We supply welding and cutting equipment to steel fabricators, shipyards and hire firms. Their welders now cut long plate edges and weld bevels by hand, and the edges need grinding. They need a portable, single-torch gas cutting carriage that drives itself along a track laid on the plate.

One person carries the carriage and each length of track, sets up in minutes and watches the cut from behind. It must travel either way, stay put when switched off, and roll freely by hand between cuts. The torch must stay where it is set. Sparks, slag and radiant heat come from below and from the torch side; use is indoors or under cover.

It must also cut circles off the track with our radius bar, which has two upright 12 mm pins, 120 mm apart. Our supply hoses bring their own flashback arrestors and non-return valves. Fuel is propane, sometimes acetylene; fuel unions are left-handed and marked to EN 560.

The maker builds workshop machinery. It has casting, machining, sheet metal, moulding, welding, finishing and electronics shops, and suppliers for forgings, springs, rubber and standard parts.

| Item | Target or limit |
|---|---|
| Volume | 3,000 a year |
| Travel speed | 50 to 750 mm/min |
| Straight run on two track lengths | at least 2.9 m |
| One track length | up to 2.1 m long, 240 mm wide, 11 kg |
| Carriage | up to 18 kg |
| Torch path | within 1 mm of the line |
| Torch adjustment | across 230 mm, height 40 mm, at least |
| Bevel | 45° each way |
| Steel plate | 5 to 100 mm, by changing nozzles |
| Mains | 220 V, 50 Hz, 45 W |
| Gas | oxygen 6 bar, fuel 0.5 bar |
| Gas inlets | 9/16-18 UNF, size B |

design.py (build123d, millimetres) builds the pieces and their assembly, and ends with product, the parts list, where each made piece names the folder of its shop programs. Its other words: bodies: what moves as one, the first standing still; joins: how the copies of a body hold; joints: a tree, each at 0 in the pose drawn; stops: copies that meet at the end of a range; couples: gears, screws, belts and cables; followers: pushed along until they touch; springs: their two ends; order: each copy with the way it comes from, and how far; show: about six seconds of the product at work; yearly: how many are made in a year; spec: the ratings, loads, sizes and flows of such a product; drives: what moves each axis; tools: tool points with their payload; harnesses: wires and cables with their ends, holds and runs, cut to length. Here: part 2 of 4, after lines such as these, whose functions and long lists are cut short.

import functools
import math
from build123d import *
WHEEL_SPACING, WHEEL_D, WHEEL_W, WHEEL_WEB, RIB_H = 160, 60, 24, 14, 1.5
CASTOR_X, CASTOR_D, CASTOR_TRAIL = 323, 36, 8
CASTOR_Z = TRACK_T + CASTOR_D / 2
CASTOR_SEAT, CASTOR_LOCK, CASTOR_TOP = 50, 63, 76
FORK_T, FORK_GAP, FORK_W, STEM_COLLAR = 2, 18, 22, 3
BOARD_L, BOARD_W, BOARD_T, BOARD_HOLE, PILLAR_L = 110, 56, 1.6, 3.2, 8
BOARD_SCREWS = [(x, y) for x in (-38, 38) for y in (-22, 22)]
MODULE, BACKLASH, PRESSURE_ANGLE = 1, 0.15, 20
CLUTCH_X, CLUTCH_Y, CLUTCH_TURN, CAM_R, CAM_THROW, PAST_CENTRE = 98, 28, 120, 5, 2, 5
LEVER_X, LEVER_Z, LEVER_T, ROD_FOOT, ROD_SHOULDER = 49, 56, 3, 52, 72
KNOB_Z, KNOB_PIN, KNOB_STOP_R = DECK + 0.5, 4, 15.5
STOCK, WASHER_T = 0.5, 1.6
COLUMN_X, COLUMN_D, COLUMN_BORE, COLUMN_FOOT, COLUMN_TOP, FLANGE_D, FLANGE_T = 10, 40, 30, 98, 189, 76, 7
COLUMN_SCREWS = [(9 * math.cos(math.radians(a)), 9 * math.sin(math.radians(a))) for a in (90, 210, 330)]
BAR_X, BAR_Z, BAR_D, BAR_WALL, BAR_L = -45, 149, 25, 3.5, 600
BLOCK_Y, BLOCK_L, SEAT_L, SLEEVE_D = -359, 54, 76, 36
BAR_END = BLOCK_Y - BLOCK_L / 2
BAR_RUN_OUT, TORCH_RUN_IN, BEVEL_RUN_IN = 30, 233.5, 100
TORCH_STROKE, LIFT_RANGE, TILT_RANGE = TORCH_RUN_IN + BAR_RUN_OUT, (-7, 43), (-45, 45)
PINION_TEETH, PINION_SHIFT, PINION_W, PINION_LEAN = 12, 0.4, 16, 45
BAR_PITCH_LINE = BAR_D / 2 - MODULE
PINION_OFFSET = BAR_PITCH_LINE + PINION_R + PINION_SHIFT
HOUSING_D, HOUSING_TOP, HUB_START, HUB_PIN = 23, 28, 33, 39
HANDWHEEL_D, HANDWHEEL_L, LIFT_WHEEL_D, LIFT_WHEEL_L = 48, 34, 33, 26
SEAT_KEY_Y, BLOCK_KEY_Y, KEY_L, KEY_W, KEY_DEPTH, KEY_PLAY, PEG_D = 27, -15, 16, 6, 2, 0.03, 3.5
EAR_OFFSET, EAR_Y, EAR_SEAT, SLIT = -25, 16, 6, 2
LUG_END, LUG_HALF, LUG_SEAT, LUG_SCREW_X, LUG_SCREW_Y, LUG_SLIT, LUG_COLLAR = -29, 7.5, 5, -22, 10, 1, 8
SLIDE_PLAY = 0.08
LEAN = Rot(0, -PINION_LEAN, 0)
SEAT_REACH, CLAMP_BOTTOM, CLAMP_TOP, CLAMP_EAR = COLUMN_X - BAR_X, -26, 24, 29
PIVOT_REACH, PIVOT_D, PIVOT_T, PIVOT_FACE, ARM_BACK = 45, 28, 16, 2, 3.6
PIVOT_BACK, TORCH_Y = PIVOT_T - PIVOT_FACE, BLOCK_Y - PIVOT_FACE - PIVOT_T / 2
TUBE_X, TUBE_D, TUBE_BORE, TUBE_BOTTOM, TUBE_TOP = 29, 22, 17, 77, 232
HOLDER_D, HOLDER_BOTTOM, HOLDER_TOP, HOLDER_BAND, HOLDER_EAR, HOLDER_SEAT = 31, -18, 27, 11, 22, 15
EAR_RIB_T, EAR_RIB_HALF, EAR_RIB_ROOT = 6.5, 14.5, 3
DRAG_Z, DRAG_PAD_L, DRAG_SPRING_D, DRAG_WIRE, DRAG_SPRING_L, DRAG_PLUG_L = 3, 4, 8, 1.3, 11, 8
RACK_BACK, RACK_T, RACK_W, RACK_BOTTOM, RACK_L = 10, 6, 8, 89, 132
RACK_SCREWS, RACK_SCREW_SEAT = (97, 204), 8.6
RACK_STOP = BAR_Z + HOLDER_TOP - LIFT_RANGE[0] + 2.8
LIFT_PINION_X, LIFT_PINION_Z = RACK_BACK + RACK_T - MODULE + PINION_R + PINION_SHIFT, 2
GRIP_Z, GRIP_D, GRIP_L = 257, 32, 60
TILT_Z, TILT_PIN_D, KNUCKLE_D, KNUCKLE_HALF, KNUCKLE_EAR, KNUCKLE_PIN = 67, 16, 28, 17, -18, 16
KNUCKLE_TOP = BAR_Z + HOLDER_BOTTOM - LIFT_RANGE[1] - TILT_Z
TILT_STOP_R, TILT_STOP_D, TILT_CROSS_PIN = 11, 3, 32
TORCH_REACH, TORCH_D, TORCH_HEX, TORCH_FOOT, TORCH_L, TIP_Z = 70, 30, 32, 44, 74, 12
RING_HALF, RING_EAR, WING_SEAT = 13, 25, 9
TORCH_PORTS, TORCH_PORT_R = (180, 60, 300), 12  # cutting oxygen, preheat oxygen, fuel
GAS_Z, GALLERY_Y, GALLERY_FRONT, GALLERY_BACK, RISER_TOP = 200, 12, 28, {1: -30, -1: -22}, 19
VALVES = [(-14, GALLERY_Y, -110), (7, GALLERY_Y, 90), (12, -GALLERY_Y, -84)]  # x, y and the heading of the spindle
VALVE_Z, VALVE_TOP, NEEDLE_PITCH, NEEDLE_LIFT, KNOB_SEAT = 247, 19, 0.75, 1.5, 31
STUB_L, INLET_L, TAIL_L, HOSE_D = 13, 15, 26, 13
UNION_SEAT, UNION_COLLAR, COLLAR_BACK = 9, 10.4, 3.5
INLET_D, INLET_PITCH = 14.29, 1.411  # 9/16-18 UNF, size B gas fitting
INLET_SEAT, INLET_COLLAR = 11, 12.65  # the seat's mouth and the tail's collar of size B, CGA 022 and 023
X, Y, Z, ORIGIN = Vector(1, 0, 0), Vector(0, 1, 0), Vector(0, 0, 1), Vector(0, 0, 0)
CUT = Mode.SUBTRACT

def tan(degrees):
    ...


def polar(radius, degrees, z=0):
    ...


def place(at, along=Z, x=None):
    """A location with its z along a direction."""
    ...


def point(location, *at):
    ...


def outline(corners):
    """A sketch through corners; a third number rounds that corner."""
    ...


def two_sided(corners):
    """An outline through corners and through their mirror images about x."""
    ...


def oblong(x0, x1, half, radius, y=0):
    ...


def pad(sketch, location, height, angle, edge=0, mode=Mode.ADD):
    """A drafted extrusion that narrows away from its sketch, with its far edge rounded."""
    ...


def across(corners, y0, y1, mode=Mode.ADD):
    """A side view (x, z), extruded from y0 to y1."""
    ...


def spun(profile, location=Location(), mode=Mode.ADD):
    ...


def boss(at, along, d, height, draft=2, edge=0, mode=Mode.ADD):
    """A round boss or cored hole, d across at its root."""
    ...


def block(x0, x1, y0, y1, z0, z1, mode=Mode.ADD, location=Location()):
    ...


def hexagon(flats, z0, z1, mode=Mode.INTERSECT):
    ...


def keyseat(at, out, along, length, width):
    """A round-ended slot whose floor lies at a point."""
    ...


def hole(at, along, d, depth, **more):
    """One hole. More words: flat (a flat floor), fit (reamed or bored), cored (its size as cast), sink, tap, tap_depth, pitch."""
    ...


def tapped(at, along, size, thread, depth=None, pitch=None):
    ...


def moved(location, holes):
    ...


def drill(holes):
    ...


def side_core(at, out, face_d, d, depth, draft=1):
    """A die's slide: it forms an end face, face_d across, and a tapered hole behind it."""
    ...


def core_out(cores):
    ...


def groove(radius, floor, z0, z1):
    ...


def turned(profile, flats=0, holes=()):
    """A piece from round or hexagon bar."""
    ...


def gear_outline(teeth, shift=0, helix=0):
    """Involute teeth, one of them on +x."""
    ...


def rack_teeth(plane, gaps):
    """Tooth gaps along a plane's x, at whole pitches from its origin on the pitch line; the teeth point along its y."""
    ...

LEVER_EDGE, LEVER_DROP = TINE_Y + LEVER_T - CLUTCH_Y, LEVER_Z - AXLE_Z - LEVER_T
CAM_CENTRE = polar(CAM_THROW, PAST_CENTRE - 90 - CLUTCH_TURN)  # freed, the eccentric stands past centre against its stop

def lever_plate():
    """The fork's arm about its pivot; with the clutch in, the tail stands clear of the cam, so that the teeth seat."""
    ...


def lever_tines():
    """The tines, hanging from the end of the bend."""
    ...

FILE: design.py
def make_clutch_fork():
    with BuildPart() as fork:
        extrude(lever_plate(), amount=LEVER_T)
        revolve(fork.faces().sort_by_distance((-LEVER_X, LEVER_EDGE, LEVER_T / 2))[0], Axis((0, LEVER_EDGE, -LEVER_T), X), 90)
        extrude(place((-LEVER_X, LEVER_EDGE - LEVER_T, -LEVER_T), -Y, X) * lever_tines(), amount=LEVER_T)
    return fork.part


ROD_TOP = KNOB_Z + 8
ROD_R = CAM_R + CAM_THROW + 0.25
CLUTCH_ROD = [(0, ROD_FOOT - 8), (2.5, ROD_FOOT - 8), (2.97, ROD_FOOT - 7.5), (2.97, ROD_FOOT), (ROD_R, ROD_FOOT), (ROD_R, ROD_SHOULDER), (3.97, ROD_SHOULDER),
              (3.97, ROD_TOP - 0.5), (3.5, ROD_TOP), (0, ROD_TOP)]
CAM_TOP = LEVER_Z + LEVER_T + 2
ROD_PIN = hole((0, 4, KNOB_Z + KNOB_PIN), -Y, 2.5, 9)


def make_clutch_rod():
    with BuildPart() as rod:
        spun(CLUTCH_ROD)
        with BuildSketch(Plane.XY.offset(ROD_FOOT)):  # the eccentric remains
            Circle(ROD_R + 1)
            with Locations(CAM_CENTRE):
                Circle(CAM_R, mode=CUT)
        extrude(amount=CAM_TOP - ROD_FOOT, mode=CUT)
        drill([ROD_PIN])
    return rod.part


def cast_clutch_knob():
    with BuildPart() as knob:
        boss(ORIGIN, Z, 24, 10, 3, 1.5)
        pad(oblong(-11, 11, 3.5, 3), Pos(0, 0, 6), 9, 4, 1.5)
        pad(oblong(8, KNOB_STOP_R + 2, 2, 1), Location(), 5, 1)  # the pointer, which meets the lugs on the deck
        boss(ORIGIN, Z, 8.3, 8.4, 0.8, mode=CUT)
    return knob.part


KNOB_PIN_HOLE = hole((0, 12, KNOB_PIN), -Y, 2.5, 25)


def make_clutch_knob():
    with BuildPart() as knob:
        add(cast_clutch_knob())
        drill([KNOB_PIN_HOLE])
    return knob.part


# ================================================================ Wheels
def guide_rib(radius, z):
    """The rib that runs in the track's groove."""
    return [(radius, z - 2.7), (radius + RIB_H, z - 2), (radius + RIB_H, z + 2), (radius, z + 2.7)]


DRIVE_WHEEL = [(5, 0.15), (5.15, 0), (WHEEL_D / 2 - 1, 0), (WHEEL_D / 2, 1), *guide_rib(WHEEL_D / 2, WHEEL_W / 2), (WHEEL_D / 2, WHEEL_W - 1),
               (WHEEL_D / 2 - 1, WHEEL_W), (12, WHEEL_W), (12, WHEEL_WEB), (5, WHEEL_WEB)]
WHEEL_KEYWAY = dict(w=3, to=6.4)


def make_drive_wheel():
    with BuildPart() as wheel:
        spun(DRIVE_WHEEL)
        block(0, WHEEL_KEYWAY["to"], -1.5, 1.5, 0, WHEEL_WEB, CUT)
    return wheel.part


FORK_DROP = CASTOR_SEAT - STEM_COLLAR - FORK_T - CASTOR_Z
FORK_FLAT, FORK_STEM_HOLE, FORK_PIN_HOLE = FORK_GAP / 2 - FORK_T, 6.1, 6.2


def fork_crown():
    with BuildSketch() as sketch:
        Rectangle(FORK_W, 2 * FORK_FLAT)
        Circle(FORK_STEM_HOLE / 2, mode=CUT)
    return sketch.sketch


FORK_LEG = [(-FORK_W / 2, 0), (-FORK_W / 2, -6, 4), (CASTOR_TRAIL - 5, -FORK_DROP - 6, 8), (CASTOR_TRAIL + 10, -FORK_DROP - 6, 7), (FORK_W / 2, -6, 4), (FORK_W / 2, 0)]
FORK_EYE = (CASTOR_TRAIL, FORK_T - FORK_DROP)


def fork_leg():
    with BuildSketch() as sketch:
        add(outline(FORK_LEG))
        with Locations(FORK_EYE):
            Circle(FORK_PIN_HOLE / 2, mode=CUT)
    return sketch.sketch


def make_castor_fork():
    with BuildPart() as fork:
        extrude(fork_crown(), amount=FORK_T)
        revolve(fork.faces().sort_by(Axis.Y)[0], Axis((0, -FORK_FLAT, -FORK_T), X), 90)
        extrude(place((0, -FORK_GAP / 2, -FORK_T), -Y, X) * fork_leg(), amount=FORK_T)
        mirror(about=Plane.XZ)
    return fork.part


STEM_LOCK = CASTOR_LOCK - CASTOR_SEAT
STEM_SHANK = [(3, -STEM_COLLAR), (7, -STEM_COLLAR), (7, 0), (4.96, 0), *groove(4.96, 4, STEM_LOCK - 3.2, STEM_LOCK + 3.2), (4.96, 24.2), (4.2, 25), (0, 25)]
RIVET_R, RIVET_H, RIVET_Z = 4.2, 1.5, -STEM_COLLAR - FORK_T
CASTOR_STEM = [(0, RIVET_Z - RIVET_H), (RIVET_R, RIVET_Z - RIVET_H), (RIVET_R, RIVET_Z), (3, RIVET_Z), *STEM_SHANK]
CASTOR_WHEEL = [(3, -8.7), (6, -8.7), (6, -7), (CASTOR_D / 2 - 1, -7), (CASTOR_D / 2, -6), *guide_rib(CASTOR_D / 2, 0),
                (CASTOR_D / 2, 6), (CASTOR_D / 2 - 1, 7), (6, 7), (6, 8.7), (3.3, 8.7), (3, 8.4)]
FORK_OUT = FORK_GAP / 2 + FORK_T


def make_castor_stem():
    return turned(CASTOR_STEM)


def make_castor_wheel():
    return turned(CASTOR_WHEEL)


# ================================================================ Column and cross slides
COLUMN_L = COLUMN_TOP - COLUMN_FOOT
COLUMN_CAST = [(0, -STOCK), (14.5, -STOCK), (15, 2, 1), (20, 2, 1), (20.5, -STOCK),
               (FLANGE_D / 2 + 0.7, -STOCK), (FLANGE_D / 2 + 0.4, FLANGE_T + STOCK), (COLUMN_D / 2 + 1.2, FLANGE_T + STOCK, 2),
               (COLUMN_D / 2 + 0.3, COLUMN_L + STOCK), (COLUMN_BORE / 2 - 0.3, COLUMN_L + STOCK), (COLUMN_BORE / 2 - 1.5, FLANGE_T, 1), (0, FLANGE_T)]
COLUMN = [(0, 0), (FLANGE_D / 2, 0), (FLANGE_D / 2, FLANGE_T, 1.5), (COLUMN_D / 2 - 0.02, FLANGE_T, 2), (COLUMN_D / 2 - 0.02, COLUMN_L - 1), (COLUMN_D / 2 - 1, COLUMN_L), (0, COLUMN_L)]
COLUMN_SOCKET = hole((0, 0, COLUMN_L), -Z, COLUMN_BORE, 14, flat=True, fit=True)
COLUMN_HOLES = [*[tapped((x, y, 0), Z, 6, 9, 11) for x, y in COLUMN_SCREWS], tapped((0, COLUMN_D / 2, COLUMN_L - 6), -Y, 5, 7, 9)]


def cast_column():
    return turned(COLUMN_CAST)


def make_column():
    with BuildPart() as column:
        add(cast_column())
        spun(COLUMN, mode=Mode.INTERSECT)
        drill([COLUMN_SOCKET, *COLUMN_HOLES])
    return column.part


def both_ways(corners, half, draft=1.5, edge=1, location=Location()):
    """A side view (x, z), drafted to both sides of the parting at y = 0."""
    with BuildPart() as feature:
        pad(outline(corners), Plane.XZ.location, half, draft, edge)
        mirror(about=Plane.XZ)
    add(location * feature.part)


def cross_boss(x, z, d, front, back, draft=1.5, edge=1):
    """A boss along y, d across at the parting."""
    spun([(0, -front), (d / 2 - front * tan(draft), -front, edge), (d / 2, 0), (d / 2 - back * tan(draft), back, edge), (0, back)], place((x, 0, z), Y, X))


def cross_core(x, z, d, half, draft=1):
    """A hole along y, cored from both sides, d across at the parting."""
    mouth = d / 2 + half * tan(draft)
    spun([(0, -half), (mouth, -half), (d / 2, 0), (mouth, half), (0, half)], place((x, 0, z), Y, X), CUT)


PINION_SEAT = LEAN * Pos(PINION_OFFSET, 0, 0) * Rot(0, 0, 180)
PINION_HOLES = [hole((0, 0, HOUSING_TOP + 1), -Z, 25, 1, flat=True),
                dict(tapped((0, 0, HOUSING_TOP), -Z, 16, 11, HOUSING_TOP + PINION_W / 2 + 0.2, pitch=1), flat=True),
                hole((0, 0, -PINION_W / 2), -Z, 8, 7, fit=True)]


def sleeve_bosses(length):
    """What seat and slide block share: the rib for the key screw, and the leaning pinion housing."""
    both_ways([(-5, -21, 3), (5, -21, 3), (5, -13, 3), (-5, -13, 3)], length / 2 - 4, 1, 1, LEAN)
    spun([(0, -13.2), (HOUSING_D / 2, -12.7, 2), (HOUSING_D / 2, HOUSING_TOP + 0.3), (0, HOUSING_TOP + 0.9)], PINION_SEAT)


def sleeve_cores(length):
    cross_core(0, 0, BAR_D - 1.7, length / 2, 0.8)
    window = outline([(x, z, 2) for x, z in ((7.4, -8.6), (7.4, 20.5), (-7, 20.5), (-7, 16), (-3.8, 12), (0, 4), (0, -8.6))])  # cores out the housing and lets grease in
    pad(window, PINION_SEAT * place((0, -19, 0), Y, -X), 26, 2, 1, CUT)


def sleeve_holes(length, key_y, ears):
    return [hole((0, -length / 2, 0), Y, BAR_D, length + 1, flat=True, fit=True),
            *moved(LEAN, [*ears, tapped((0, key_y, -21), Z, 5, 11, 12.5)]), *moved(PINION_SEAT, PINION_HOLES)]


SLIDE_KEYWAY = dict(w=KEY_W, to=BAR_D / 2 + KEY_DEPTH + 0.1)


def sleeve_cuts(length, slit):
    """The keyway and the slit."""
    block(-KEY_W / 2, KEY_W / 2, -length / 2, length / 2, -SLIDE_KEYWAY["to"], 0, CUT, LEAN)
    block(EAR_OFFSET - 9, -BAR_D / 2 + 1, -length / 2, length / 2, -slit / 2, slit / 2, CUT, LEAN)


PEG_HOLE = hole((0, 0, 2 * KEY_DEPTH), -Z, PEG_D + 0.1, 2 * KEY_DEPTH + 0.5)


def make_slide_key():
    """A bronze feather, pegged in its sleeve, on which the crossbar's keyway runs."""
    with BuildPart() as key:
        with BuildSketch():
            SlotOverall(KEY_L, KEY_W - KEY_PLAY)
        extrude(amount=2 * KEY_DEPTH)
        drill([PEG_HOLE])
    return key.part


def pivot_cores(x, side, face):
    """A flat for the gate, the bolt's hole, and a ring-shaped hollow in the face that is clamped."""
    root, flat = x - side * (PIVOT_D / 2 - 2.2), x - side * (PIVOT_D / 2 + 0.2)
    both_ways([(root, -6.4, 0.6), (flat, -6.4, 0.6), (flat, 6.4, 0.6), (root, 6.4, 0.6)], min(3.5, face + 0.3), 1.5, 0.4)
    cross_core(x, 0, 6.8, PIVOT_T - face + 1, 2)
    spun([(6.6, 0), (11.2, 0), (10.6, 11, 1), (7.2, 11, 1)], place((x, side * (face + STOCK), 0), -Y * side), CUT)


CLAMP_D = COLUMN_D + 10
SEAT_CORES = [side_core((SEAT_REACH, 0, CLAMP_TOP), Z, CLAMP_D, COLUMN_D - 0.6, CLAMP_TOP + 1),
              side_core((SEAT_REACH, 0, CLAMP_BOTTOM), -Z, CLAMP_D, COLUMN_D - 0.6, -CLAMP_BOTTOM - 1)]
SEAT_EAR = Vector(SEAT_REACH + CLAMP_EAR, 0, 3)
SEAT_EAR_HOLES = [h for y in (-EAR_Y, EAR_Y) for h in (hole((EAR_OFFSET, y, EAR_SEAT + 2), -Z, 13.5, 2, flat=True), hole((EAR_OFFSET, y, EAR_SEAT), -Z, 6.6, EAR_SEAT, flat=True),
                                                      tapped((EAR_OFFSET, y, 0), -Z, 6, 11.5, 13.5))]
SEAT_HOLES = [*sleeve_holes(SEAT_L, SEAT_KEY_Y, SEAT_EAR_HOLES), hole((SEAT_REACH, 0, CLAMP_BOTTOM), Z, COLUMN_D, CLAMP_TOP - CLAMP_BOTTOM + 1, flat=True, fit=True),
              hole(SEAT_EAR - Y * 12, Y, 9, 12, flat=True), tapped(SEAT_EAR, Y, 8, 15, 17)]


def cast_crossbar_seat():
    with BuildPart() as seat:
        cross_boss(0, 0, SLEEVE_D, SEAT_L / 2, SEAT_L / 2, 1.2, 1.5)
        for z0, z1 in ((-9.4, -1.8), (1.8, 7)):  # clamp lips
            both_ways([(EAR_OFFSET - 8, z0, 2), (-13, z0, 2), (-13, z1, 2), (EAR_OFFSET - 8, z1, 2)], SEAT_L / 2 - 3, 1, 1, LEAN)
        sleeve_bosses(SEAT_L)
        boss((SEAT_REACH, 0, CLAMP_BOTTOM), Z, CLAMP_D, CLAMP_TOP - CLAMP_BOTTOM, 0)
        both_ways([(6, -10, 2), (40, -10, 2), (40, 18, 2), (6, 18, 2)], 2.5, 3, 0)  # web and flanges of the neck
        for z in (-9, 17):
            both_ways([(4, z - 2.4, 2), (42, z - 2.4, 2), (42, z + 2.4, 2), (4, z + 2.4, 2)], 18)
        both_ways([(-12, -8.5, 2), (8.5, -8.5, 8), (8.5, 8.5, 8), (-12, 8.5, 2)], 12, location=Pos(SEAT_EAR))
        cross_core(SEAT_EAR.X, SEAT_EAR.Z, 5.7, 12, 1.5)
        sleeve_cores(SEAT_L)
        core_out(SEAT_CORES)
    return seat.part


def make_crossbar_seat():
    with BuildPart() as seat:
        add(cast_crossbar_seat())
        drill(SEAT_HOLES)
        sleeve_cuts(SEAT_L, SLIT)
        block(SEAT_REACH, SEAT_EAR.X + 11, -SLIT / 2, SLIT / 2, CLAMP_BOTTOM, CLAMP_TOP, CUT)
    return seat.part


LUG_HOLES = [h for y in (-LUG_SCREW_Y, LUG_SCREW_Y) for h in (hole((LUG_SCREW_X, y, LUG_SEAT + 8), -Z, 10.5, 8, flat=True), hole((LUG_SCREW_X, y, LUG_SEAT), -Z, 5.5, LUG_SEAT, flat=True),
                                                             tapped((LUG_SCREW_X, y, 0), -Z, 5, 11, 13))]
BLOCK_HOLES = [*sleeve_holes(BLOCK_L, BLOCK_KEY_Y, LUG_HOLES), hole((PIVOT_REACH, -PIVOT_FACE - STOCK, 0), Y, PIVOT_D + 2, STOCK, flat=True),
               hole((PIVOT_REACH, -PIVOT_FACE, 0), Y, 8.2, PIVOT_T + 1)]


def cast_slide_block():
    """A pear-shaped sleeve, whose round lug is slit to clamp the bar."""
    shoulder = polar(SLEEVE_D / 2, 135)
    flank = [(shoulder.X, shoulder.Y), (shoulder.X - shoulder.Y + LUG_HALF, LUG_HALF, 8), (LUG_END, LUG_HALF, 5.5)]
    with BuildSketch() as pear:
        Circle(SLEEVE_D / 2)
        add(two_sided(flank))
    throat = two_sided([(-9, 6.5, 1), (-17, 1.2, 6), (LUG_END + 5, 1.2, 1)])  # cores the lug out, up to a bridge that the saw cuts
    with BuildPart() as slide:
        pad(pear.sketch, LEAN * Plane.XZ.location, BLOCK_L / 2, 1.5, 2.5)
        pad(throat, LEAN * Plane.XZ.location, BLOCK_L / 2, -1, mode=CUT)
        mirror(about=Plane.XZ)
        sleeve_bosses(BLOCK_L)
        for side, depth in ((-1, PIVOT_FACE - 0.2), (1, ARM_BACK)):
            arm = outline([(x, -side * z, 2) for x, z in ((8, -12), (PIVOT_REACH, -11), (PIVOT_REACH, 12), (8, 17))])
            pad(arm, place(ORIGIN, Y * side, X), depth, 3, 1)
        for z0, z1 in ((-9.5, -9), (14.5, 10)):  # the arm's flanges
            pad(outline([(x, side - z, 1.5) for x, z, side in ((14, z0, -1.9), (PIVOT_REACH, z1, -1.9), (PIVOT_REACH, z1, 1.9), (14, z0, 1.9))]), place(ORIGIN, Y, X), PIVOT_BACK - 3, 2, 1)
        cross_boss(PIVOT_REACH, 0, PIVOT_D, PIVOT_FACE + STOCK, PIVOT_BACK, 1.5)
        pivot_cores(PIVOT_REACH, -1, PIVOT_FACE)
        sleeve_cores(BLOCK_L)
    return slide.part


def make_slide_block():
    with BuildPart() as slide:
        add(cast_slide_block())
        drill(BLOCK_HOLES)
        sleeve_cuts(BLOCK_L, LUG_SLIT)
    return slide.part


BAR_R = (BAR_D - SLIDE_PLAY) / 2
BAR_BORE, BAR_BREAK = BAR_D / 2 - BAR_WALL, 0.5
BAR_MOUTH = [(BAR_BORE, BAR_BREAK), (BAR_BORE + BAR_BREAK, 0), (BAR_R - 0.8, 0), (BAR_R, 0.8)]
CROSSBAR = [*[(r, BAR_END + z) for r, z in BAR_MOUTH], *[(r, BAR_END + BAR_L - z) for r, z in reversed(BAR_MOUTH)]]
BAR_GAPS = range(-119, 64)
# Both keys run in one keyway; its closed ends keep the block on the bar, and stop the bar before the hoses are taut
KEY_ENDS = (BLOCK_Y + BLOCK_KEY_Y, SEAT_KEY_Y + BAR_RUN_OUT)
BAR_KEYWAY = dict(at=(0, sum(KEY_ENDS) / 2, KEY_DEPTH - BAR_D / 2), out=-Z, along=Y, length=KEY_ENDS[1] - KEY_ENDS[0] + KEY_L + KEY_PLAY, width=KEY_W)


def make_crossbar():
    """It lies along y with its teeth toward +x."""
    with BuildPart() as bar:
        spun(CROSSBAR, place(ORIGIN, Y, -X))
        keyseat(**BAR_KEYWAY)
        rack_teeth(Plane((BAR_PITCH_LINE, 0, 0), Y, -Z), BAR_GAPS)
    return bar.part


PINION_END = HUB_START + 14
PINION_SHAFT = [(0, -13.5), (3.5, -13.5), (3.97, -13), (3.97, PINION_END - 0.5), (3.5, PINION_END), (0, PINION_END)]
PINION_PIN = hole((4, 0, HUB_PIN), -X, 3, 9)


def make_pinion():
    with BuildPart() as pinion:
        extrude(gear_outline(PINION_TEETH, PINION_SHIFT), amount=PINION_W / 2, both=True)
        spun(PINION_SHAFT)
        drill([PINION_PIN])
    return pinion.part


PINION_BUSH_HEX = 18
PINION_BUSH = [(4, PINION_W / 2 + 0.5), (4.3, PINION_W / 2 + 0.2), (6.8, PINION_W / 2 + 0.2), (7.3, PINION_W / 2 + 0.7), (7.3, HOUSING_TOP - 9), (8, HOUSING_TOP - 8.3),
               *groove(8, 7.2, HOUSING_TOP - 2, HOUSING_TOP)[:3], (9, HOUSING_TOP), (10.5, HOUSING_TOP + 0.8), (10.5, HOUSING_TOP + 3.7), (9, HOUSING_TOP + 4.5), (4, HOUSING_TOP + 4.5)]


def make_pinion_bush():
    return turned(PINION_BUSH, PINION_BUSH_HEX)


def lobed_cap(d, z0, z1, wall, lobes):
    """A hollow cap, open toward z0, with finger hollows round its rim."""
    boss((0, 0, z0), Z, d, z1 - z0, 1.5, 0.6 * wall)
    for k in range(lobes):
        boss(polar(d / 2 + d / 6 - 0.5 * wall, 360 * (k + 0.5) / lobes, z1), -Z, d / 3 + 0.6, z1 - z0, 3, mode=CUT)
    boss((0, 0, z0), Z, d - 2.6 * wall, z1 - z0 - wall, 3, 0.5 * wall, CUT)


RIM_W = 12
HANDWHEEL_HOLES = [hole(ORIGIN, Z, 8, 15.5, fit=True, sink=9), hole((8, 0, HUB_PIN - HUB_START), -X, 3, 17)]


def cast_handwheel(d=HANDWHEEL_D, length=HANDWHEEL_L):
    with BuildPart() as wheel:
        lobed_cap(d, length - RIM_W, length, 3, 8)
        boss(ORIGIN, Z, 14, length - 2, -1.5)
        boss(ORIGIN, Z, 7.4, length - 5, 1.5, 1, CUT)
    return wheel.part


def make_handwheel(d=HANDWHEEL_D, length=HANDWHEEL_L):
    with BuildPart() as wheel:
        add(cast_handwheel(d, length))
        drill(HANDWHEEL_HOLES)
    return wheel.part


def make_lift_handwheel():
    return make_handwheel(LIFT_WHEEL_D, LIFT_WHEEL_L)


# ================================================================ Lift and tilt
HOLDER_PIVOT = BAR_X + PIVOT_REACH - TUBE_X
TUBE_R = (TUBE_D - SLIDE_PLAY) / 2
BAND_FOOT, HOLDER_LOCK = HOLDER_TOP - HOLDER_BAND, HOLDER_TOP - HOLDER_BAND / 2
DRAG_END = TUBE_R + DRAG_PAD_L + DRAG_SPRING_L + DRAG_PLUG_L
LIFT_PINION_SEAT = place((LIFT_PINION_X, 0, LIFT_PINION_Z), -Y, -X)
HOLDER_CORES = [side_core((0, 0, HOLDER_TOP), Z, HOLDER_D, TUBE_D - 0.6, HOLDER_TOP - 2), side_core((0, 0, HOLDER_BOTTOM), -Z, HOLDER_D, TUBE_D - 0.6, 2 - HOLDER_BOTTOM)]
HOLDER_HOLES = [hole((0, 0, HOLDER_BOTTOM), Z, TUBE_D, HOLDER_TOP - HOLDER_BOTTOM + 1, flat=True, fit=True), *moved(LIFT_PINION_SEAT, PINION_HOLES[1:]),
                hole((HOLDER_PIVOT, PIVOT_T / 2 + STOCK, 0), -Y, PIVOT_D + 2, STOCK, flat=True), hole((HOLDER_PIVOT, PIVOT_T / 2, 0), -Y, 8.2, PIVOT_T + 1),
                hole((HOLDER_EAR, HOLDER_SEAT, HOLDER_LOCK), -Y, 5.5, HOLDER_SEAT, flat=True), tapped((HOLDER_EAR, 0, HOLDER_LOCK), -Y, 5, EAR_RIB_HALF + 2, EAR_RIB_HALF + 3),
                tapped((0, DRAG_END, DRAG_Z), -Y, 10, DRAG_PLUG_L + 3, DRAG_END - TUBE_R + 2)]
HOLDER_KEYWAY = dict(w=RACK_W + 0.1, to=RACK_BACK + RACK_T + 0.3)


def cast_lift_holder():
    with BuildPart() as holder:
        boss((0, 0, HOLDER_BOTTOM), Z, HOLDER_D, HOLDER_TOP - HOLDER_BOTTOM, 0)
        both_ways([(9, HOLDER_BOTTOM + 0.1, 2), (18.8, HOLDER_BOTTOM + 0.1, 2), (18.8, HOLDER_TOP - 0.1, 2), (9, HOLDER_TOP - 0.1, 2)], 6.5, 1)  # over the rack
        cross_boss(LIFT_PINION_X, LIFT_PINION_Z, HOUSING_D + 1, HOUSING_TOP, 12)
        boss((LIFT_PINION_X, 11, LIFT_PINION_Z), Y, 15, 10.5, 2, 2)
        both_ways([(HOLDER_PIVOT, -11, 2), (-10, -11, 2), (-10, 11, 2), (HOLDER_PIVOT, 11, 2)], 3.5, 3)
        cross_boss(HOLDER_PIVOT, 0, PIVOT_D, PIVOT_T / 2, PIVOT_T / 2 + STOCK, 2)
        ear_end, ear_top = HOLDER_EAR + 6.5, HOLDER_TOP - 0.05
        both_ways([(10, BAND_FOOT - 0.3, 2), (ear_end, BAND_FOOT - 0.3, 5), (ear_end, ear_top, 5), (10, ear_top, 2)], 6.2)  # the clamp's ear
        low, high = HOLDER_LOCK - EAR_RIB_T / 2, HOLDER_LOCK + EAR_RIB_T / 2
        both_ways([(EAR_RIB_ROOT, low, 1.5), (HOLDER_EAR, low, 1.5), (HOLDER_EAR, high, 1.5), (EAR_RIB_ROOT, high, 1.5)], EAR_RIB_HALF)  # ribs carry the screw's pull past the rack's slot
        cross_boss(HOLDER_EAR, HOLDER_LOCK, 10.6, EAR_RIB_HALF, HOLDER_SEAT, 1.5, 0.3)
        cross_core(HOLDER_EAR, HOLDER_LOCK, 3.6, HOLDER_SEAT, 1.5)
        boss((0, 10, DRAG_Z), Y, 17, DRAG_END - 10, 1.5, 1)  # for the drag spring
        pivot_cores(HOLDER_PIVOT, 1, PIVOT_T / 2)
        boss((0, DRAG_END, DRAG_Z), -Y, 8, 20, 2, mode=CUT)
        boss((LIFT_PINION_X, 7, LIFT_PINION_Z), Y, 7.2, 9, 3, mode=CUT)
        boss(point(LIFT_PINION_SEAT, 0, 0, HOUSING_TOP), Y, 14.4, HOUSING_TOP + 7.5, 2, 1, CUT)
        core_out(HOLDER_CORES)
    return holder.part


def make_lift_holder():
    with BuildPart() as holder:
        add(cast_lift_holder())
        drill(HOLDER_HOLES)
        block(0, HOLDER_KEYWAY["to"], -HOLDER_KEYWAY["w"] / 2, HOLDER_KEYWAY["w"] / 2, HOLDER_BOTTOM, HOLDER_TOP, CUT)
        block(SLIT, HOLDER_EAR + 7, -HOLDER_D, HOLDER_D, BAND_FOOT - SLIT, BAND_FOOT, CUT)  # frees the clamp band from the pinion's housing
        block(0, HOLDER_EAR + 7, -SLIT / 2, SLIT / 2, BAND_FOOT, HOLDER_TOP, CUT)
    return holder.part


# The spring presses the pad on the tube with 94 N; that gives 28 N of drag against the 12 N that the lift weighs
DRAG_PAD = [(0, 0), (3.8, 0), (4.15, 0.35), (4.15, DRAG_PAD_L), (0, DRAG_PAD_L)]


def make_drag_pad():
    return turned(DRAG_PAD)


def make_drag_spring():
    return make_ring(DRAG_SPRING_D - 2 * DRAG_WIRE, DRAG_SPRING_D, DRAG_SPRING_L)


LIFT_TUBE = [(TUBE_BORE / 2, TUBE_BOTTOM), (TUBE_R - 0.5, TUBE_BOTTOM), (TUBE_R, TUBE_BOTTOM + 0.5), (TUBE_R, TUBE_TOP - 0.5), (TUBE_R - 0.5, TUBE_TOP), (TUBE_BORE / 2, TUBE_TOP)]
TUBE_THREAD = tapped((0, 0, TUBE_TOP), -Z, 18, 10, pitch=1)
TUBE_HOLES = [h for z in RACK_SCREWS for h in (hole((-TUBE_D / 2, 0, z), X, 6.5, TUBE_D / 2 + RACK_SCREW_SEAT, flat=True), hole((RACK_BACK, 0, z), -X, 3.4, 3))]
TUBE_PIN = hole((0, -TUBE_D / 2, TILT_Z + KNUCKLE_PIN), Y, 3, TUBE_D + 1)


def make_lift_tube():
    with BuildPart() as tube:
        spun(LIFT_TUBE)
        block(RACK_BACK, TUBE_D, -6, 6, RACK_BOTTOM - 0.2, RACK_BOTTOM + RACK_L + 0.2, CUT)
        drill([TUBE_THREAD, TUBE_PIN, *TUBE_HOLES])
    return tube.part


RACK_GAPS = range(-15, 10)
RACK_HOLES = [tapped((RACK_BACK, 0, z), X, 3, RACK_T + 1, RACK_T + 2) for z in (*RACK_SCREWS, RACK_STOP)]


def make_lift_rack():
    with BuildPart() as rack:
        block(RACK_BACK, RACK_BACK + RACK_T, -RACK_W / 2, RACK_W / 2, RACK_BOTTOM, RACK_BOTTOM + RACK_L)
        rack_teeth(Plane((RACK_BACK + RACK_T - MODULE, 0, BAR_Z + LIFT_PINION_Z), Z, Y), RACK_GAPS)
        drill(RACK_HOLES)
    return rack.part


NECK_L, STUD_L = GRIP_Z - TUBE_TOP, 28
GRIP_STEM = [(0, -8), (8.3, -8), (9, -7.3), *groove(9, 8.2, -2, 0)[:3], (9.7, 0), (9.7, 3), (8.2, NECK_L / 2, 50), (9.7, NECK_L - 3), (9.7, NECK_L),
             *groove(6, 4.8, NECK_L, NECK_L + 3)[1:], (6, NECK_L + STUD_L - 1), (5, NECK_L + STUD_L), (0, NECK_L + STUD_L)]
GRIP_WAIST = 26
GRIP_THREAD = tapped(ORIGIN, Z, 12, STUD_L + 3)


def make_grip_stem():
    return turned(GRIP_STEM)


def cast_grip():
    with BuildPart() as grip:
        spun([(5, 0), (12, 0, 1), (GRIP_D / 2 - 0.2, GRIP_WAIST - 7, 25), (GRIP_D / 2, GRIP_WAIST), (GRIP_D / 2 - 1.5, GRIP_L, 3), (0, GRIP_L), (0, GRIP_L - 12), (4, GRIP_L - 12, 2)])
        for k in range(10):  # flutes
            start, end = polar(GRIP_D / 2 + 3.2, 36 * k + 18, GRIP_WAIST), polar(GRIP_D / 2, 36 * k + 18, GRIP_L + 2)
            boss(start, end - start, 6, (end - start).length, 0, mode=CUT)
    return grip.part


def make_grip():
    with BuildPart() as grip:
        add(cast_grip())
        drill([GRIP_THREAD])
    return grip.part


def clamp_ear_holes(x, z):
    return [hole((x, -WING_SEAT, z), Y, 6.6, WING_SEAT, flat=True), tapped((x, 0, z), Y, 6, WING_SEAT + 2, WING_SEAT + 4)]


def bevel_ticks(x, along, angles):
    """Marks of the bevel scale, on the side that faces the operator."""
    return [hole((x, -p.X, p.Y), along, 1, 2.5, flat=True) for p in (polar(KNUCKLE_D / 2 + 0.1, a) for a in angles)]


SOCKET_D, SOCKET_DEPTH = 30, TILT_Z + KNUCKLE_TOP - TUBE_BOTTOM
KNUCKLE_CORES = [side_core((0, 0, KNUCKLE_TOP), Z, SOCKET_D, TUBE_D - 0.8, SOCKET_DEPTH - STOCK, 2),
                 *[side_core(X * side * KNUCKLE_HALF, X * side, KNUCKLE_D, TILT_PIN_D - 0.6, KNUCKLE_HALF, 1.5) for side in (-1, 1)]]
KNUCKLE_HOLES = [hole((0, 0, KNUCKLE_TOP), -Z, TUBE_D, SOCKET_DEPTH, flat=True, fit=True),
                 hole(X * KNUCKLE_HALF, -X, TILT_PIN_D, 2 * KNUCKLE_HALF + 1, flat=True, fit=True, sink=17),
                 hole((0, -SOCKET_D / 2, KNUCKLE_PIN), Y, 3, SOCKET_D + 1), *clamp_ear_holes(0, KNUCKLE_EAR)]
KNUCKLE_MARK = bevel_ticks(KNUCKLE_HALF, -X, [0])
STOP_SLOT_W, STOP_SLOT_DEPTH = TILT_STOP_D + 0.5, 3.5
STOP_SLOT = [90 + end - side * math.degrees(0.25 / TILT_STOP_R) for side, end in zip((-1, 1), TILT_RANGE)]


def cast_knuckle():
    with BuildPart() as knuckle:
        boss(-X * KNUCKLE_HALF, X, KNUCKLE_D, 2 * KNUCKLE_HALF, 0)
        spun([(0, 0), (12, 0), (SOCKET_D / 2, 8, 4), (SOCKET_D / 2, KNUCKLE_TOP), (0, KNUCKLE_TOP)])
        both_ways([(-8, KNUCKLE_EAR - 7.5, 7), (8, KNUCKLE_EAR - 7.5, 7), (8, -8, 2), (-8, -8, 2)], WING_SEAT)
        cross_core(0, KNUCKLE_EAR, 4, WING_SEAT, 2)
        core_out(KNUCKLE_CORES)
    return knuckle.part


def make_knuckle():
    with BuildPart() as knuckle:
        add(cast_knuckle())
        drill(KNUCKLE_HOLES)
        block(-KNUCKLE_HALF, KNUCKLE_HALF, -SLIT / 2, SLIT / 2, KNUCKLE_EAR - 9, 0, CUT)
        with BuildSketch(Plane.YZ.offset(KNUCKLE_HALF)):  # the slot that ends the tilt
            with BuildLine(mode=Mode.PRIVATE):
                path = CenterArc((0, 0), TILT_STOP_R, STOP_SLOT[0], STOP_SLOT[1] - STOP_SLOT[0])
            SlotArc(path, STOP_SLOT_W)
        extrude(amount=-STOP_SLOT_DEPTH, mode=CUT)
        drill(KNUCKLE_MARK)
    return knuckle.part


ARM_FACE = KNUCKLE_HALF + 0.1

RING_D = TORCH_D + 9
TORCH_HOLDER_CORES = [side_core(X * ARM_FACE, -X, KNUCKLE_D, TILT_PIN_D - 0.6, 32),
                      *[side_core((TORCH_REACH, 0, side * RING_HALF), Z * side, RING_D, TORCH_D - 0.6, RING_HALF, 1.5) for side in (-1, 1)]]
TORCH_HOLDER_HOLES = [hole(X * ARM_FACE, X, TILT_PIN_D, 22, flat=True, fit=True, sink=17), hole((ARM_FACE, 0, TILT_STOP_R), X, TILT_STOP_D, 9.5, fit=True),
                      hole((TORCH_REACH, 0, RING_HALF), -Z, TORCH_D, 2 * RING_HALF + 1, flat=True, fit=True),
                      hole((TILT_CROSS_PIN, -13, 0), Y, 4, 27), *clamp_ear_holes(TORCH_REACH + RING_EAR, 0)]
BEVEL_SCALE = bevel_ticks(ARM_FACE, X, range(TILT_RANGE[0], TILT_RANGE[1] + 1, 15))


def cast_torch_holder():
    ear = TORCH_REACH + RING_EAR
    with BuildPart() as holder:
        spun([(0, ARM_FACE), (KNUCKLE_D / 2, ARM_FACE), (KNUCKLE_D / 2, 27, 1), (12.5, 29, 1), (12, TORCH_REACH - 10), (0, TORCH_REACH - 10)], place(ORIGIN, X, Z))
        boss((TORCH_REACH, 0, -RING_HALF), Z, RING_D, 2 * RING_HALF, 0)
        both_ways([(ear - 11, -8, 2), (ear + 7.5, -8, 7), (ear + 7.5, 8, 7), (ear - 11, 8, 2)], WING_SEAT)
        cross_core(ear, 0, 4, WING_SEAT, 2)
        core_out(TORCH_HOLDER_CORES)
    return holder.part


def make_torch_holder():
    with BuildPart() as holder:
        add(cast_torch_holder())
        drill(TORCH_HOLDER_HOLES + BEVEL_SCALE)
        block(TORCH_REACH, TORCH_REACH + RING_EAR + 9, -SLIT / 2, SLIT / 2, -RING_HALF, RING_HALF, CUT)
    return holder.part


TILT_PIN = [(0, -ARM_FACE - 3), (9.3, -ARM_FACE - 3), (10, -ARM_FACE - 2.3), (10, -ARM_FACE), (7.98, -ARM_FACE), (7.98, 37.7), (7.2, 38.5), (0, 38.5)]
TILT_PIN_HOLE = hole((0, -8, TILT_CROSS_PIN), Y, 4, 17)


def make_tilt_pin():
    return turned(TILT_PIN, holes=[TILT_PIN_HOLE])


# ================================================================ Torch
# A nozzle-mix torch: the three gases stay apart down to the nozzle, whose three lands seat in one cone of 30 degrees included
CONE_R, CONE_START, CONE_END = 8.5, 10, 28
FUEL_RING, OXYGEN_RING = (13, 16), (20, 23)


def cone(z):
    return CONE_R - (z - CONE_START) * tan(15), z


def cone_groove(floor, z0, z1):
    return [cone(z0), (floor, z0), (floor, z1), cone(z1)]


TORCH_RINGS = [cone_groove(11, *FUEL_RING), cone_groove(7.5, *OXYGEN_RING)]
TORCH_BODY = [(0, CONE_END), cone(CONE_END), cone(CONE_START), (CONE_R, 0), (10.1, 0), (11, 0.9), *groove(11, 9.9, 7.5, 10)[:3], (12.5, 10), (TORCH_D / 2 - 0.02, 12.5),
              (TORCH_D / 2 - 0.02, TORCH_L - 13), (16, TORCH_L - 13), (18.6, TORCH_L - 11.5), (18.6, TORCH_L - 0.8), (17.3, TORCH_L), (0, TORCH_L)]
TORCH_CENTRE = hole((0, 0, CONE_END), Z, 4, 10)
TORCH_SOCKETS = [hole(polar(TORCH_PORT_R, a, TORCH_L), -Z, 8, 5, flat=True) for a in TORCH_PORTS]
PASSAGE_ENDS = [(0, CONE_END + 8), (7.8, OXYGEN_RING[1] - 1.5), (11, FUEL_RING[1] - 1.5)]  # the middle, the oxygen ring, the fuel ring
TORCH_PASSAGES = [hole(start, end - start, 4, (end - start).length) for start, end in
                  ((polar(11, a, TORCH_L - 4.3), polar(r, a, z)) for a, (r, z) in zip(TORCH_PORTS, PASSAGE_ENDS))]


def make_torch_body():
    with BuildPart() as torch:
        add(turned(TORCH_BODY, TORCH_HEX))
        for _, low, high, _ in TORCH_RINGS:
            spun([(0, low[1]), low, high, (0, high[1])], mode=CUT)
        drill([TORCH_CENTRE, *TORCH_SOCKETS, *TORCH_PASSAGES])
    return torch.part


# Four jets, 0.8 mm2 in all, meter the preheat oxygen. They blow across the fuel groove and draw the fuel into mixing bores of 8 mm2,
# and the flame slots have 7.5 mm2: wide open at 6 bar, the mixture stands at 0.15 bar, under the fuel's 0.5
JETS, JET_R, JET_D, MIXING_D, JET_TOP, FUEL_GROOVE = 4, 5.1, 0.5, 1.6, 19, (13.5, 15.5)
NOZZLE_TIP, FLANGE_R, SHELL_FLANGE, CORE_FLANGE, CORE_TOP = TIP_Z - TORCH_FOOT, 9.8, -4.5, -2.5, CONE_END - 1
CHAMBER_STEP, CHAMBER_FLOOR, THROAT_TOP, CORE_NECK = -8, -23, -18, (NOZZLE_TIP + 3, -20)
NOZZLE_SHELL = [(3, NOZZLE_TIP), (4.5, NOZZLE_TIP), (7.5, -13), (7.5, SHELL_FLANGE), (FLANGE_R, SHELL_FLANGE), (FLANGE_R, CORE_FLANGE),
                (6, CORE_FLANGE), (6, CHAMBER_STEP), (4.5, CHAMBER_STEP - 0.9), (4.5, CHAMBER_FLOOR), (3, CHAMBER_FLOOR - 0.9)]
OXYGEN_GROOVE, CORE_SHANK = (JET_TOP, OXYGEN_RING[1] + 1), cone(CONE_START + 0.5)
NOZZLE_CORE = [(0.6, NOZZLE_TIP + 0.5), (2.98, NOZZLE_TIP + 0.5), (2.98, CORE_NECK[0]), (1.8, CORE_NECK[0]), (1.8, CORE_NECK[1] - 1.4), (3.2, CORE_NECK[1]),
               (3.2, CORE_FLANGE), (FLANGE_R, CORE_FLANGE), (FLANGE_R, -1), (CORE_SHANK[0], -1), CORE_SHANK,
               *cone_groove(4, *FUEL_GROOVE), *cone_groove(3.2, *OXYGEN_GROOVE), cone(CORE_TOP), (2, CORE_TOP), (2, THROAT_TOP), (0.6, THROAT_TOP - 0.85)]
FLAMES, FLAME_SLOT_R, FLAME_SLOT_W, FLAME_SLOT_L = 8, 2.4, 1, 3.2
JET_HOLES = [h for k in range(JETS) for h in (hole(polar(JET_R, 360 * k / JETS, JET_TOP), -Z, JET_D, JET_TOP - FUEL_GROOVE[1] + 0.5),
                                              hole(polar(JET_R, 360 * k / JETS, CORE_FLANGE), Z, MIXING_D, FUEL_GROOVE[0] - CORE_FLANGE + 0.5))]
NOZZLE_NUT_HEX = 25
NOZZLE_NUT = [(7.75, -7), (12.5, -7), (14.5, -5.8), (14.5, 6.3), (12.5, 7.5), (11, 7.5), (11, -1), (10.25, -1), (10.25, SHELL_FLANGE), (7.75, SHELL_FLANGE)]


def make_nozzle_shell():
    return turned(NOZZLE_SHELL)


def make_nozzle_core():
    with BuildPart() as core:
        spun(NOZZLE_CORE)
        with BuildSketch(Plane.XY.offset(NOZZLE_TIP)):
            with PolarLocations(FLAME_SLOT_R + 1, FLAMES):
                SlotCenterToCenter(2, FLAME_SLOT_W)
        extrude(amount=FLAME_SLOT_L, mode=CUT)
        drill(JET_HOLES)
    return core.part


def make_nozzle_nut():
    return turned(NOZZLE_NUT, NOZZLE_NUT_HEX)


def union_end(face, d=12, pitch=1, seat=UNION_SEAT):
    """A male gas union: relief, thread, and a 60 degree cone seat down to the 4 mm bore."""
    root = d / 2 - 0.75 * pitch
    return [(root, face - 9), (d / 2, face - 9), (d / 2, face - 0.7 * pitch), (d / 2 - 0.7 * pitch, face), (seat / 2, face), (2, face - (seat / 2 - 2) / tan(30))]


TORCH_STUB = [(2, -4.5), (3.6, -4.5), (3.95, -4.1), (3.95, 0), (5.25, 0), *union_end(STUB_L)]
INLET_STUB = [(2, -5.5), (4.6, -5.5), (4.95, -5.1), (4.95, 0), (INLET_D / 2 - 0.75 * INLET_PITCH, 0), *union_end(INLET_L, INLET_D, INLET_PITCH, INLET_SEAT)]


def nose(seat, collar):
    """A tail's cone, and the collar that its nut bears on; z = 0 lies in the seat's mouth."""
    tip = -1.5 / tan(30)
    return [(2, tip), (seat / 2 - 1.5, tip), (collar / 2, (collar - seat) / 2 / tan(30)), (collar / 2, COLLAR_BACK)]


def barbs(radius, start, count):
    return [c for k in range(count) for c in ((radius - 0.5, start + 5 * k), (radius, start + 5 * k), (radius - 0.5, start + 5 * k + 3.5))]


HOSE_TAIL = [*nose(UNION_SEAT, UNION_COLLAR), (3.75, COLLAR_BACK), (3.75, 11), (3.25, 11), *barbs(3.75, TAIL_L - 13.5, 3), (2, TAIL_L)]
INLET_TAIL = [*nose(INLET_SEAT, INLET_COLLAR), (4.5, COLLAR_BACK), (4.5, 16), (4, 16), *barbs(4.5, 17.5, 3), (2, 31)]
HOSE_NUT_HEX, INLET_NUT_HEX, LEFT_HAND_MARK = 14, 17, (-1.2, 0)


def union_nut(flats, d, pitch, mouth, marked=False):
    corner = flats / math.sqrt(3) + 0.05
    mark = groove(corner, flats / 2 + 0.2, *LEFT_HAND_MARK) if marked else []
    core = round((d - pitch) * 20) / 40
    return [(d / 2, -7), (flats / 2, -7), (corner, -6.3), *mark, (corner, 5.3), (flats / 2, 6), (mouth / 2, 6), (mouth / 2, COLLAR_BACK), (core, COLLAR_BACK), (core, 1.3), (d / 2, 1.3)]


HOSE_NUT = union_nut(HOSE_NUT_HEX, 12, 1, 7.8)
OXYGEN_NUT = union_nut(INLET_NUT_HEX, INLET_D, INLET_PITCH, 9.2)
# Every fuel union has a left-hand thread, and a groove round its nut that says so, as in EN 560
FUEL_HOSE_NUT = union_nut(HOSE_NUT_HEX, 12, 1, 7.8, marked=True)
FUEL_NUT = union_nut(INLET_NUT_HEX, INLET_D, INLET_PITCH, 9.2, marked=True)


def make_torch_stub():
    return turned(TORCH_STUB)


def make_fuel_stub():  # threaded left-handed
    return turned(TORCH_STUB)


def make_oxygen_inlet():
    return turned(INLET_STUB)


def make_fuel_inlet():  # threaded left-handed
    return turned(INLET_STUB)


def make_hose_tail():
    return turned(HOSE_TAIL)


def make_inlet_tail():
    return turned(INLET_TAIL)


def make_hose_nut():
    return turned(HOSE_NUT, HOSE_NUT_HEX)


def make_fuel_hose_nut():
    return turned(FUEL_HOSE_NUT, HOSE_NUT_HEX)


def make_oxygen_nut():
    return turned(OXYGEN_NUT, INLET_NUT_HEX)


def make_fuel_nut():
    return turned(FUEL_NUT, INLET_NUT_HEX)


# ================================================================ Gas distributor
SPIGOT_TOP, SPIGOT_L, SPIGOT_D = COLUMN_TOP - GAS_Z, 12, COLUMN_BORE - 0.1
DISTRIBUTOR_HOLES = [
    *[h for side, back in GALLERY_BACK.items() for h in (
        hole((GALLERY_FRONT + 2, side * GALLERY_Y, 0), -X, 20, 2, flat=True), hole((GALLERY_FRONT, side * GALLERY_Y, 0), -X, 10, 6, flat=True),
        hole((GALLERY_FRONT - 6, side * GALLERY_Y, 0), -X, 6, GALLERY_FRONT - back - 14),
        hole((back - 2, side * GALLERY_Y, 0), X, 20, 2, flat=True), dict(tapped((back, side * GALLERY_Y, 0), X, 12, 8, 10, pitch=1), flat=True))],
    *[h for x, y, _ in VALVES for h in (hole((x, y, RISER_TOP + 1), -Z, 20, 1, flat=True), hole((x, y, RISER_TOP), -Z, 10, 6, flat=True),
                                       hole((x, y, RISER_TOP - 6), -Z, 5, RISER_TOP - 6))]]


def forged_distributor():
    with BuildPart() as forging:
        foot = SPIGOT_TOP - SPIGOT_L
        spun([(0, foot), (15.8, foot, 1.5), (16.5, SPIGOT_TOP - 1), (18, SPIGOT_TOP - 0.8), (19, 0), (18.4, 5, 2), (0, 5)])
        for side, back in GALLERY_BACK.items():
            spun([(0, back - 1.8), (9.5, back - 0.8, 1.5), (9.5, GALLERY_FRONT + 0.8, 1.5), (0, GALLERY_FRONT + 1.8)], place((0, side * GALLERY_Y, 0), X, Y))
        for x, y, _ in VALVES:
            boss((x, y, 0), Z, 18, RISER_TOP + 1, 3, 1.5)
    return forging.part


def make_distributor():
    with BuildPart() as distributor:
        add(forged_distributor())
        spun([(SPIGOT_D / 2, SPIGOT_TOP), (SPIGOT_D / 2, -30), (22, -30), (22, SPIGOT_TOP)], mode=CUT)
        drill(DISTRIBUTOR_HOLES)
    return distributor.part


SEAL_T = 1.5
CAP_THREAD = [(0, -7), (5.3, -7), (6, -6.3), *groove(6, 5.25, -0.5, SEAL_T)[:3]]
OXYGEN_CAP, OXYGEN_CAP_HEX = [*CAP_THREAD, (11, SEAL_T), (12.75, 2.5), (12.75, 14), (11, 15), (0, 15)], 22
FUEL_CAP, FUEL_CAP_HEX = [*CAP_THREAD, (9.5, SEAL_T), (11, 2.3), (11, 5.2), (9.3, 6), (9.3, 15, 8), (0, 15)], 19


def make_oxygen_cap():
    return turned(OXYGEN_CAP, OXYGEN_CAP_HEX)


def make_fuel_cap():
    return turned(FUEL_CAP, FUEL_CAP_HEX)


VALVE_FOOT = GAS_Z + RISER_TOP - VALVE_Z
VALVE_BODY = [(0, VALVE_FOOT - 5), (4.6, VALVE_FOOT - 5), (4.95, VALVE_FOOT - 4.6), (4.95, VALVE_FOOT), (7.5, VALVE_FOOT), (7.5, VALVE_FOOT + 10), (6, VALVE_FOOT + 11.5),
              (6, -7), (13.3, 0, 9), (6, 7), (5.25, 7), *union_end(VALVE_TOP), (2, VALVE_TOP - 5), (0, VALVE_TOP - 6.2)]
VALVE_PORT = [hole((10, 0, 0), -X, 12.5, 3.5, flat=True), hole((6.5, 0, 0), -X, 9, 2.5, flat=True), hole((4, 0, 0), -X, 6.5, 4, flat=True), hole(ORIGIN, -X, 3, 4.5)]
VALVE_PASSAGES = [hole((0, 0, VALVE_FOOT - 5.2), (-tan(5.5), 0, 1), 3, 5.2 - VALVE_FOOT), hole((0, 0, VALVE_TOP - 5), (tan(10), 0, -1), 3, 11.5)]
# The packing lies between two brass rings, and the gland nut has 1.5 of travel left to squeeze it
BOX_FLOOR, BOX_R, RING_L, PACKING_L, BONNET_END = 18, 4, 2.5, 3, 24.4
GLAND_FLOOR = BOX_FLOOR + 2 * RING_L + PACKING_L
BONNET = [(3, 4), (4.1, 4), (4.45, 4.4), (4.45, 6.5), (6, 6.5), *groove(6, 5.25, 12.5, 14.5), (6, 22.4), (5.3, 23.1), (5.3, BONNET_END),
          (BOX_R, BONNET_END), (BOX_R, BOX_FLOOR), (3, BOX_FLOOR)]
NEEDLE_FLATS, VALVE_KNOB_D, VALVE_KNOB_L = 4, 26, 8
NEEDLE_SHOULDER, NUT_SEAT = BOX_FLOOR - 2 * NEEDLE_LIFT, KNOB_SEAT + VALVE_KNOB_L + 0.1
NEEDLE = [(0, -0.9 / tan(30)), (0.6, -0.9 / tan(30)), (2.25, 0.75 / tan(30)), (2.25, 8), (3, 8.7), (3, NEEDLE_SHOULDER), (2.48, NEEDLE_SHOULDER),
          (2.48, NUT_SEAT), *groove(2, 1.5, NUT_SEAT, NUT_SEAT + 1)[1:], (2, NUT_SEAT + 3.9), (1.6, NUT_SEAT + 4.3), (0, NUT_SEAT + 4.3)]
PACKING = [(2.5, 0), (BOX_R, 0), (BOX_R, PACKING_L), (2.5, PACKING_L)]
PACKING_RING = [(2.55, 0), (BOX_R - 0.05, 0), (BOX_R - 0.05, RING_L), (2.55, RING_L)]
GLAND_NUT = [(6, 17), (7, 17), (8.13, 17.7), (8.13, 27.3), (7, 28), (2.6, 28), (2.6, GLAND_FLOOR), (5.5, GLAND_FLOOR), (5.5, BONNET_END), (6, BONNET_END)]


def make_valve_body():
    return turned(VALVE_BODY, holes=VALVE_PORT + VALVE_PASSAGES)


def make_fuel_valve_body():  # its outlet is threaded left-handed
    return turned(VALVE_BODY, holes=VALVE_PORT + VALVE_PASSAGES)


def make_valve_bonnet():
    return turned(BONNET)


def make_valve_needle():
    """Its cone shuts the seat when z = 0 lies on the valve's middle."""
    with BuildPart() as needle:
        spun(NEEDLE)
        for x0, x1 in ((-3, -NEEDLE_FLATS / 2), (NEEDLE_FLATS / 2, 3)):
            block(x0, x1, -3, 3, KNOB_SEAT, NUT_SEAT + 0.5, CUT)
    return needle.part


def make_valve_packing():
    return turned(PACKING)


def make_packing_ring():
    return turned(PACKING_RING)


def make_gland_nut():
    return turned(GLAND_NUT, HOSE_NUT_HEX)


def make_valve_knob():
    with BuildPart() as knob:
        lobed_cap(VALVE_KNOB_D, 0, VALVE_KNOB_L, 2, 8)
        boss(ORIGIN, Z, 9, VALVE_KNOB_L - 1, -1.5)
        with BuildSketch(mode=Mode.PRIVATE) as bore:
            Circle(2.62)
            Rectangle(NEEDLE_FLATS + 0.26, 6, mode=Mode.INTERSECT)
        pad(bore.sketch, Location(), VALVE_KNOB_L, 0.55, mode=CUT)
    return knob.part


def make_speed_board():
    with BuildPart() as board:
        with BuildSketch():
            Rectangle(BOARD_L, BOARD_W)
            with Locations(*BOARD_SCREWS):
                Circle(BOARD_HOLE / 2, mode=CUT)
        extrude(amount=BOARD_T)
    return board.part


# ================================================================ Bought parts
HEX = {3: 5.5, 4: 7, 5: 8, 6: 10, 8: 13}


def shank(d, length):
    tip = min(0.12 * d, 0.6)
    return [(0, -length), (d / 2 - tip, -length), (d / 2, tip - length), (d / 2, 0)]


def make_ring(bore, outside, length):
    return turned([(bore / 2, 0), (outside / 2, 0), (outside / 2, length), (bore / 2, length)])


def make_shielded_ring(bore, outside, width):
    """A ball bearing's outer ring with its shields."""
    race = outside / 2 - 1.5
    return turned([(bore / 2, 0.3), (race, 0.3), (race, 0), (outside / 2, 0), (outside / 2, width), (race, width), (race, width - 0.3), (bore / 2, width - 0.3)])


def make_cap_screw(d, length):
    head = 1.5 * d + 1
    with BuildPart() as screw:
        spun([*shank(d, length), (head / 2, 0), (head / 2, 0.9 * d), (0.45 * head, d), (0, d)])
        hexagon({4: 3, 5: 4, 6: 5, 8: 6}[d], 0.45 * d, d, CUT)
    return screw.part


def make_pan_screw(d, length):
    head, high = {3: (5.6, 2.4), 4: (8, 3.1), 5: (9.5, 3.7), 6: (12, 4.6)}[d]
    with BuildPart() as screw:
        spun([*shank(d, length), (head / 2, 0), (head / 2, high, 0.55 * high), (0, high)])
        for turn in (0, 90):
            block(-0.27 * head, 0.27 * head, -0.1 * d, 0.1 * d, 0.45 * high, high, CUT, Rot(0, 0, turn))
    return screw.part


def make_countersunk_screw(length):
    with BuildPart() as screw:
        spun([*shank(6, length)[:3], (3, -3.72), (6.72, 0), (0, 0)])
        hexagon(4, -2.64, 0, CUT)
    return screw.part


def hex_head(d, high):
    corner = HEX[d] / math.sqrt(3) + 0.02
    return [(0.49 * HEX[d], 0), (corner, 0.1 * d), (corner, high - 0.1 * d), (0.49 * HEX[d], high)]


def make_hex_bolt(d, length):
    return turned([*shank(d, length), *hex_head(d, 2 * d / 3), (0, 2 * d / 3)], HEX[d])


def make_lock_nut():
    return turned([(4, 0), *hex_head(8, 6.8), (6.1, 6.8), (6.1, 9.2, 0.9), (4, 9.2)], HEX[8])


def make_dome_nut():
    return turned([(0, 4.8), (2, 4.8), (2, 0), *hex_head(4, 3.2), (3.3, 3.2), (3.3, 8, 3.2), (0, 8)], HEX[4])


def make_set_screw(d, length):
    with BuildPart() as screw:
        spun([*shank(d, length), (0, 0)])
        hexagon(d / 2, -0.6 * d, 0, CUT)
    return screw.part


def make_dog_screw():
    with BuildPart() as screw:
        spun([(0, -10), (PEG_D / 2, -10), (PEG_D / 2, -7.3), *shank(5, 7.3)[1:], (0, 0)])
        hexagon(2.5, -3, 0, CUT)
    return screw.part


def wings(span, high, foot, thick):
    spun([(0, 0), (foot / 2, 0), (0.4 * foot, high / 2), (0, high / 2)])
    for side in (-1, 1):
        across([(0, 0.1 * high), (side * 0.4 * foot, 0.1 * high), (side * 0.54 * span, 0.55 * high, 0.15 * span), (side * 0.42 * span, 1.05 * high, 0.13 * span),
                (side * 0.2 * span, 0.95 * high, 0.1 * span), (side * 0.12 * span, 0.45 * high), (0, 0.45 * high)], -thick / 2, thick / 2)


def make_wing_screw(d, length):
    with BuildPart() as screw:
        wings(*{5: (26, 13, 11, 2.8), 6: (33, 17, 13, 3.3)}[d])
        spun([*shank(d, length), (0, 0)])
    return screw.part


def make_dowel(d, length):
    return turned([(0, 0), (0.4 * d, 0), (d / 2, 0.1 * d), (d / 2, length - 0.1 * d), (0.4 * d, length), (0, length)])


def make_spring_pin(d, length):
    with BuildPart() as pin:
        Cylinder(d / 2, length)
        chamfer(pin.edges().filter_by(GeomType.CIRCLE), 0.1 * d)
        Hole(0.3 * d)
        block(0, d, -0.06 * d, 0.06 * d, -length, length, CUT)
    return pin.part


def make_key(width, length):
    with BuildPart() as key:
        with BuildSketch():
            SlotOverall(length, width)
        extrude(amount=width)
    return key.part


def make_clip(groove_d, outside, thick, gap):
    with BuildPart() as clip:
        add(make_ring(groove_d, outside, thick))
        block(0, outside, -gap / 2, gap / 2, 0, thick, CUT)
    return clip.part


def make_flanged_bush(bore, length):
    r, foot = bore / 2, 3 - length
    return turned([(r, foot + 0.4), (r + 0.4, foot), (r + 2.6, foot), (r + 3, foot + 0.4), (r + 3, 0), (r + 6, 0), (r + 6, 2.6), (r + 5.6, 3), (r + 0.4, 3), (r, 2.6)])
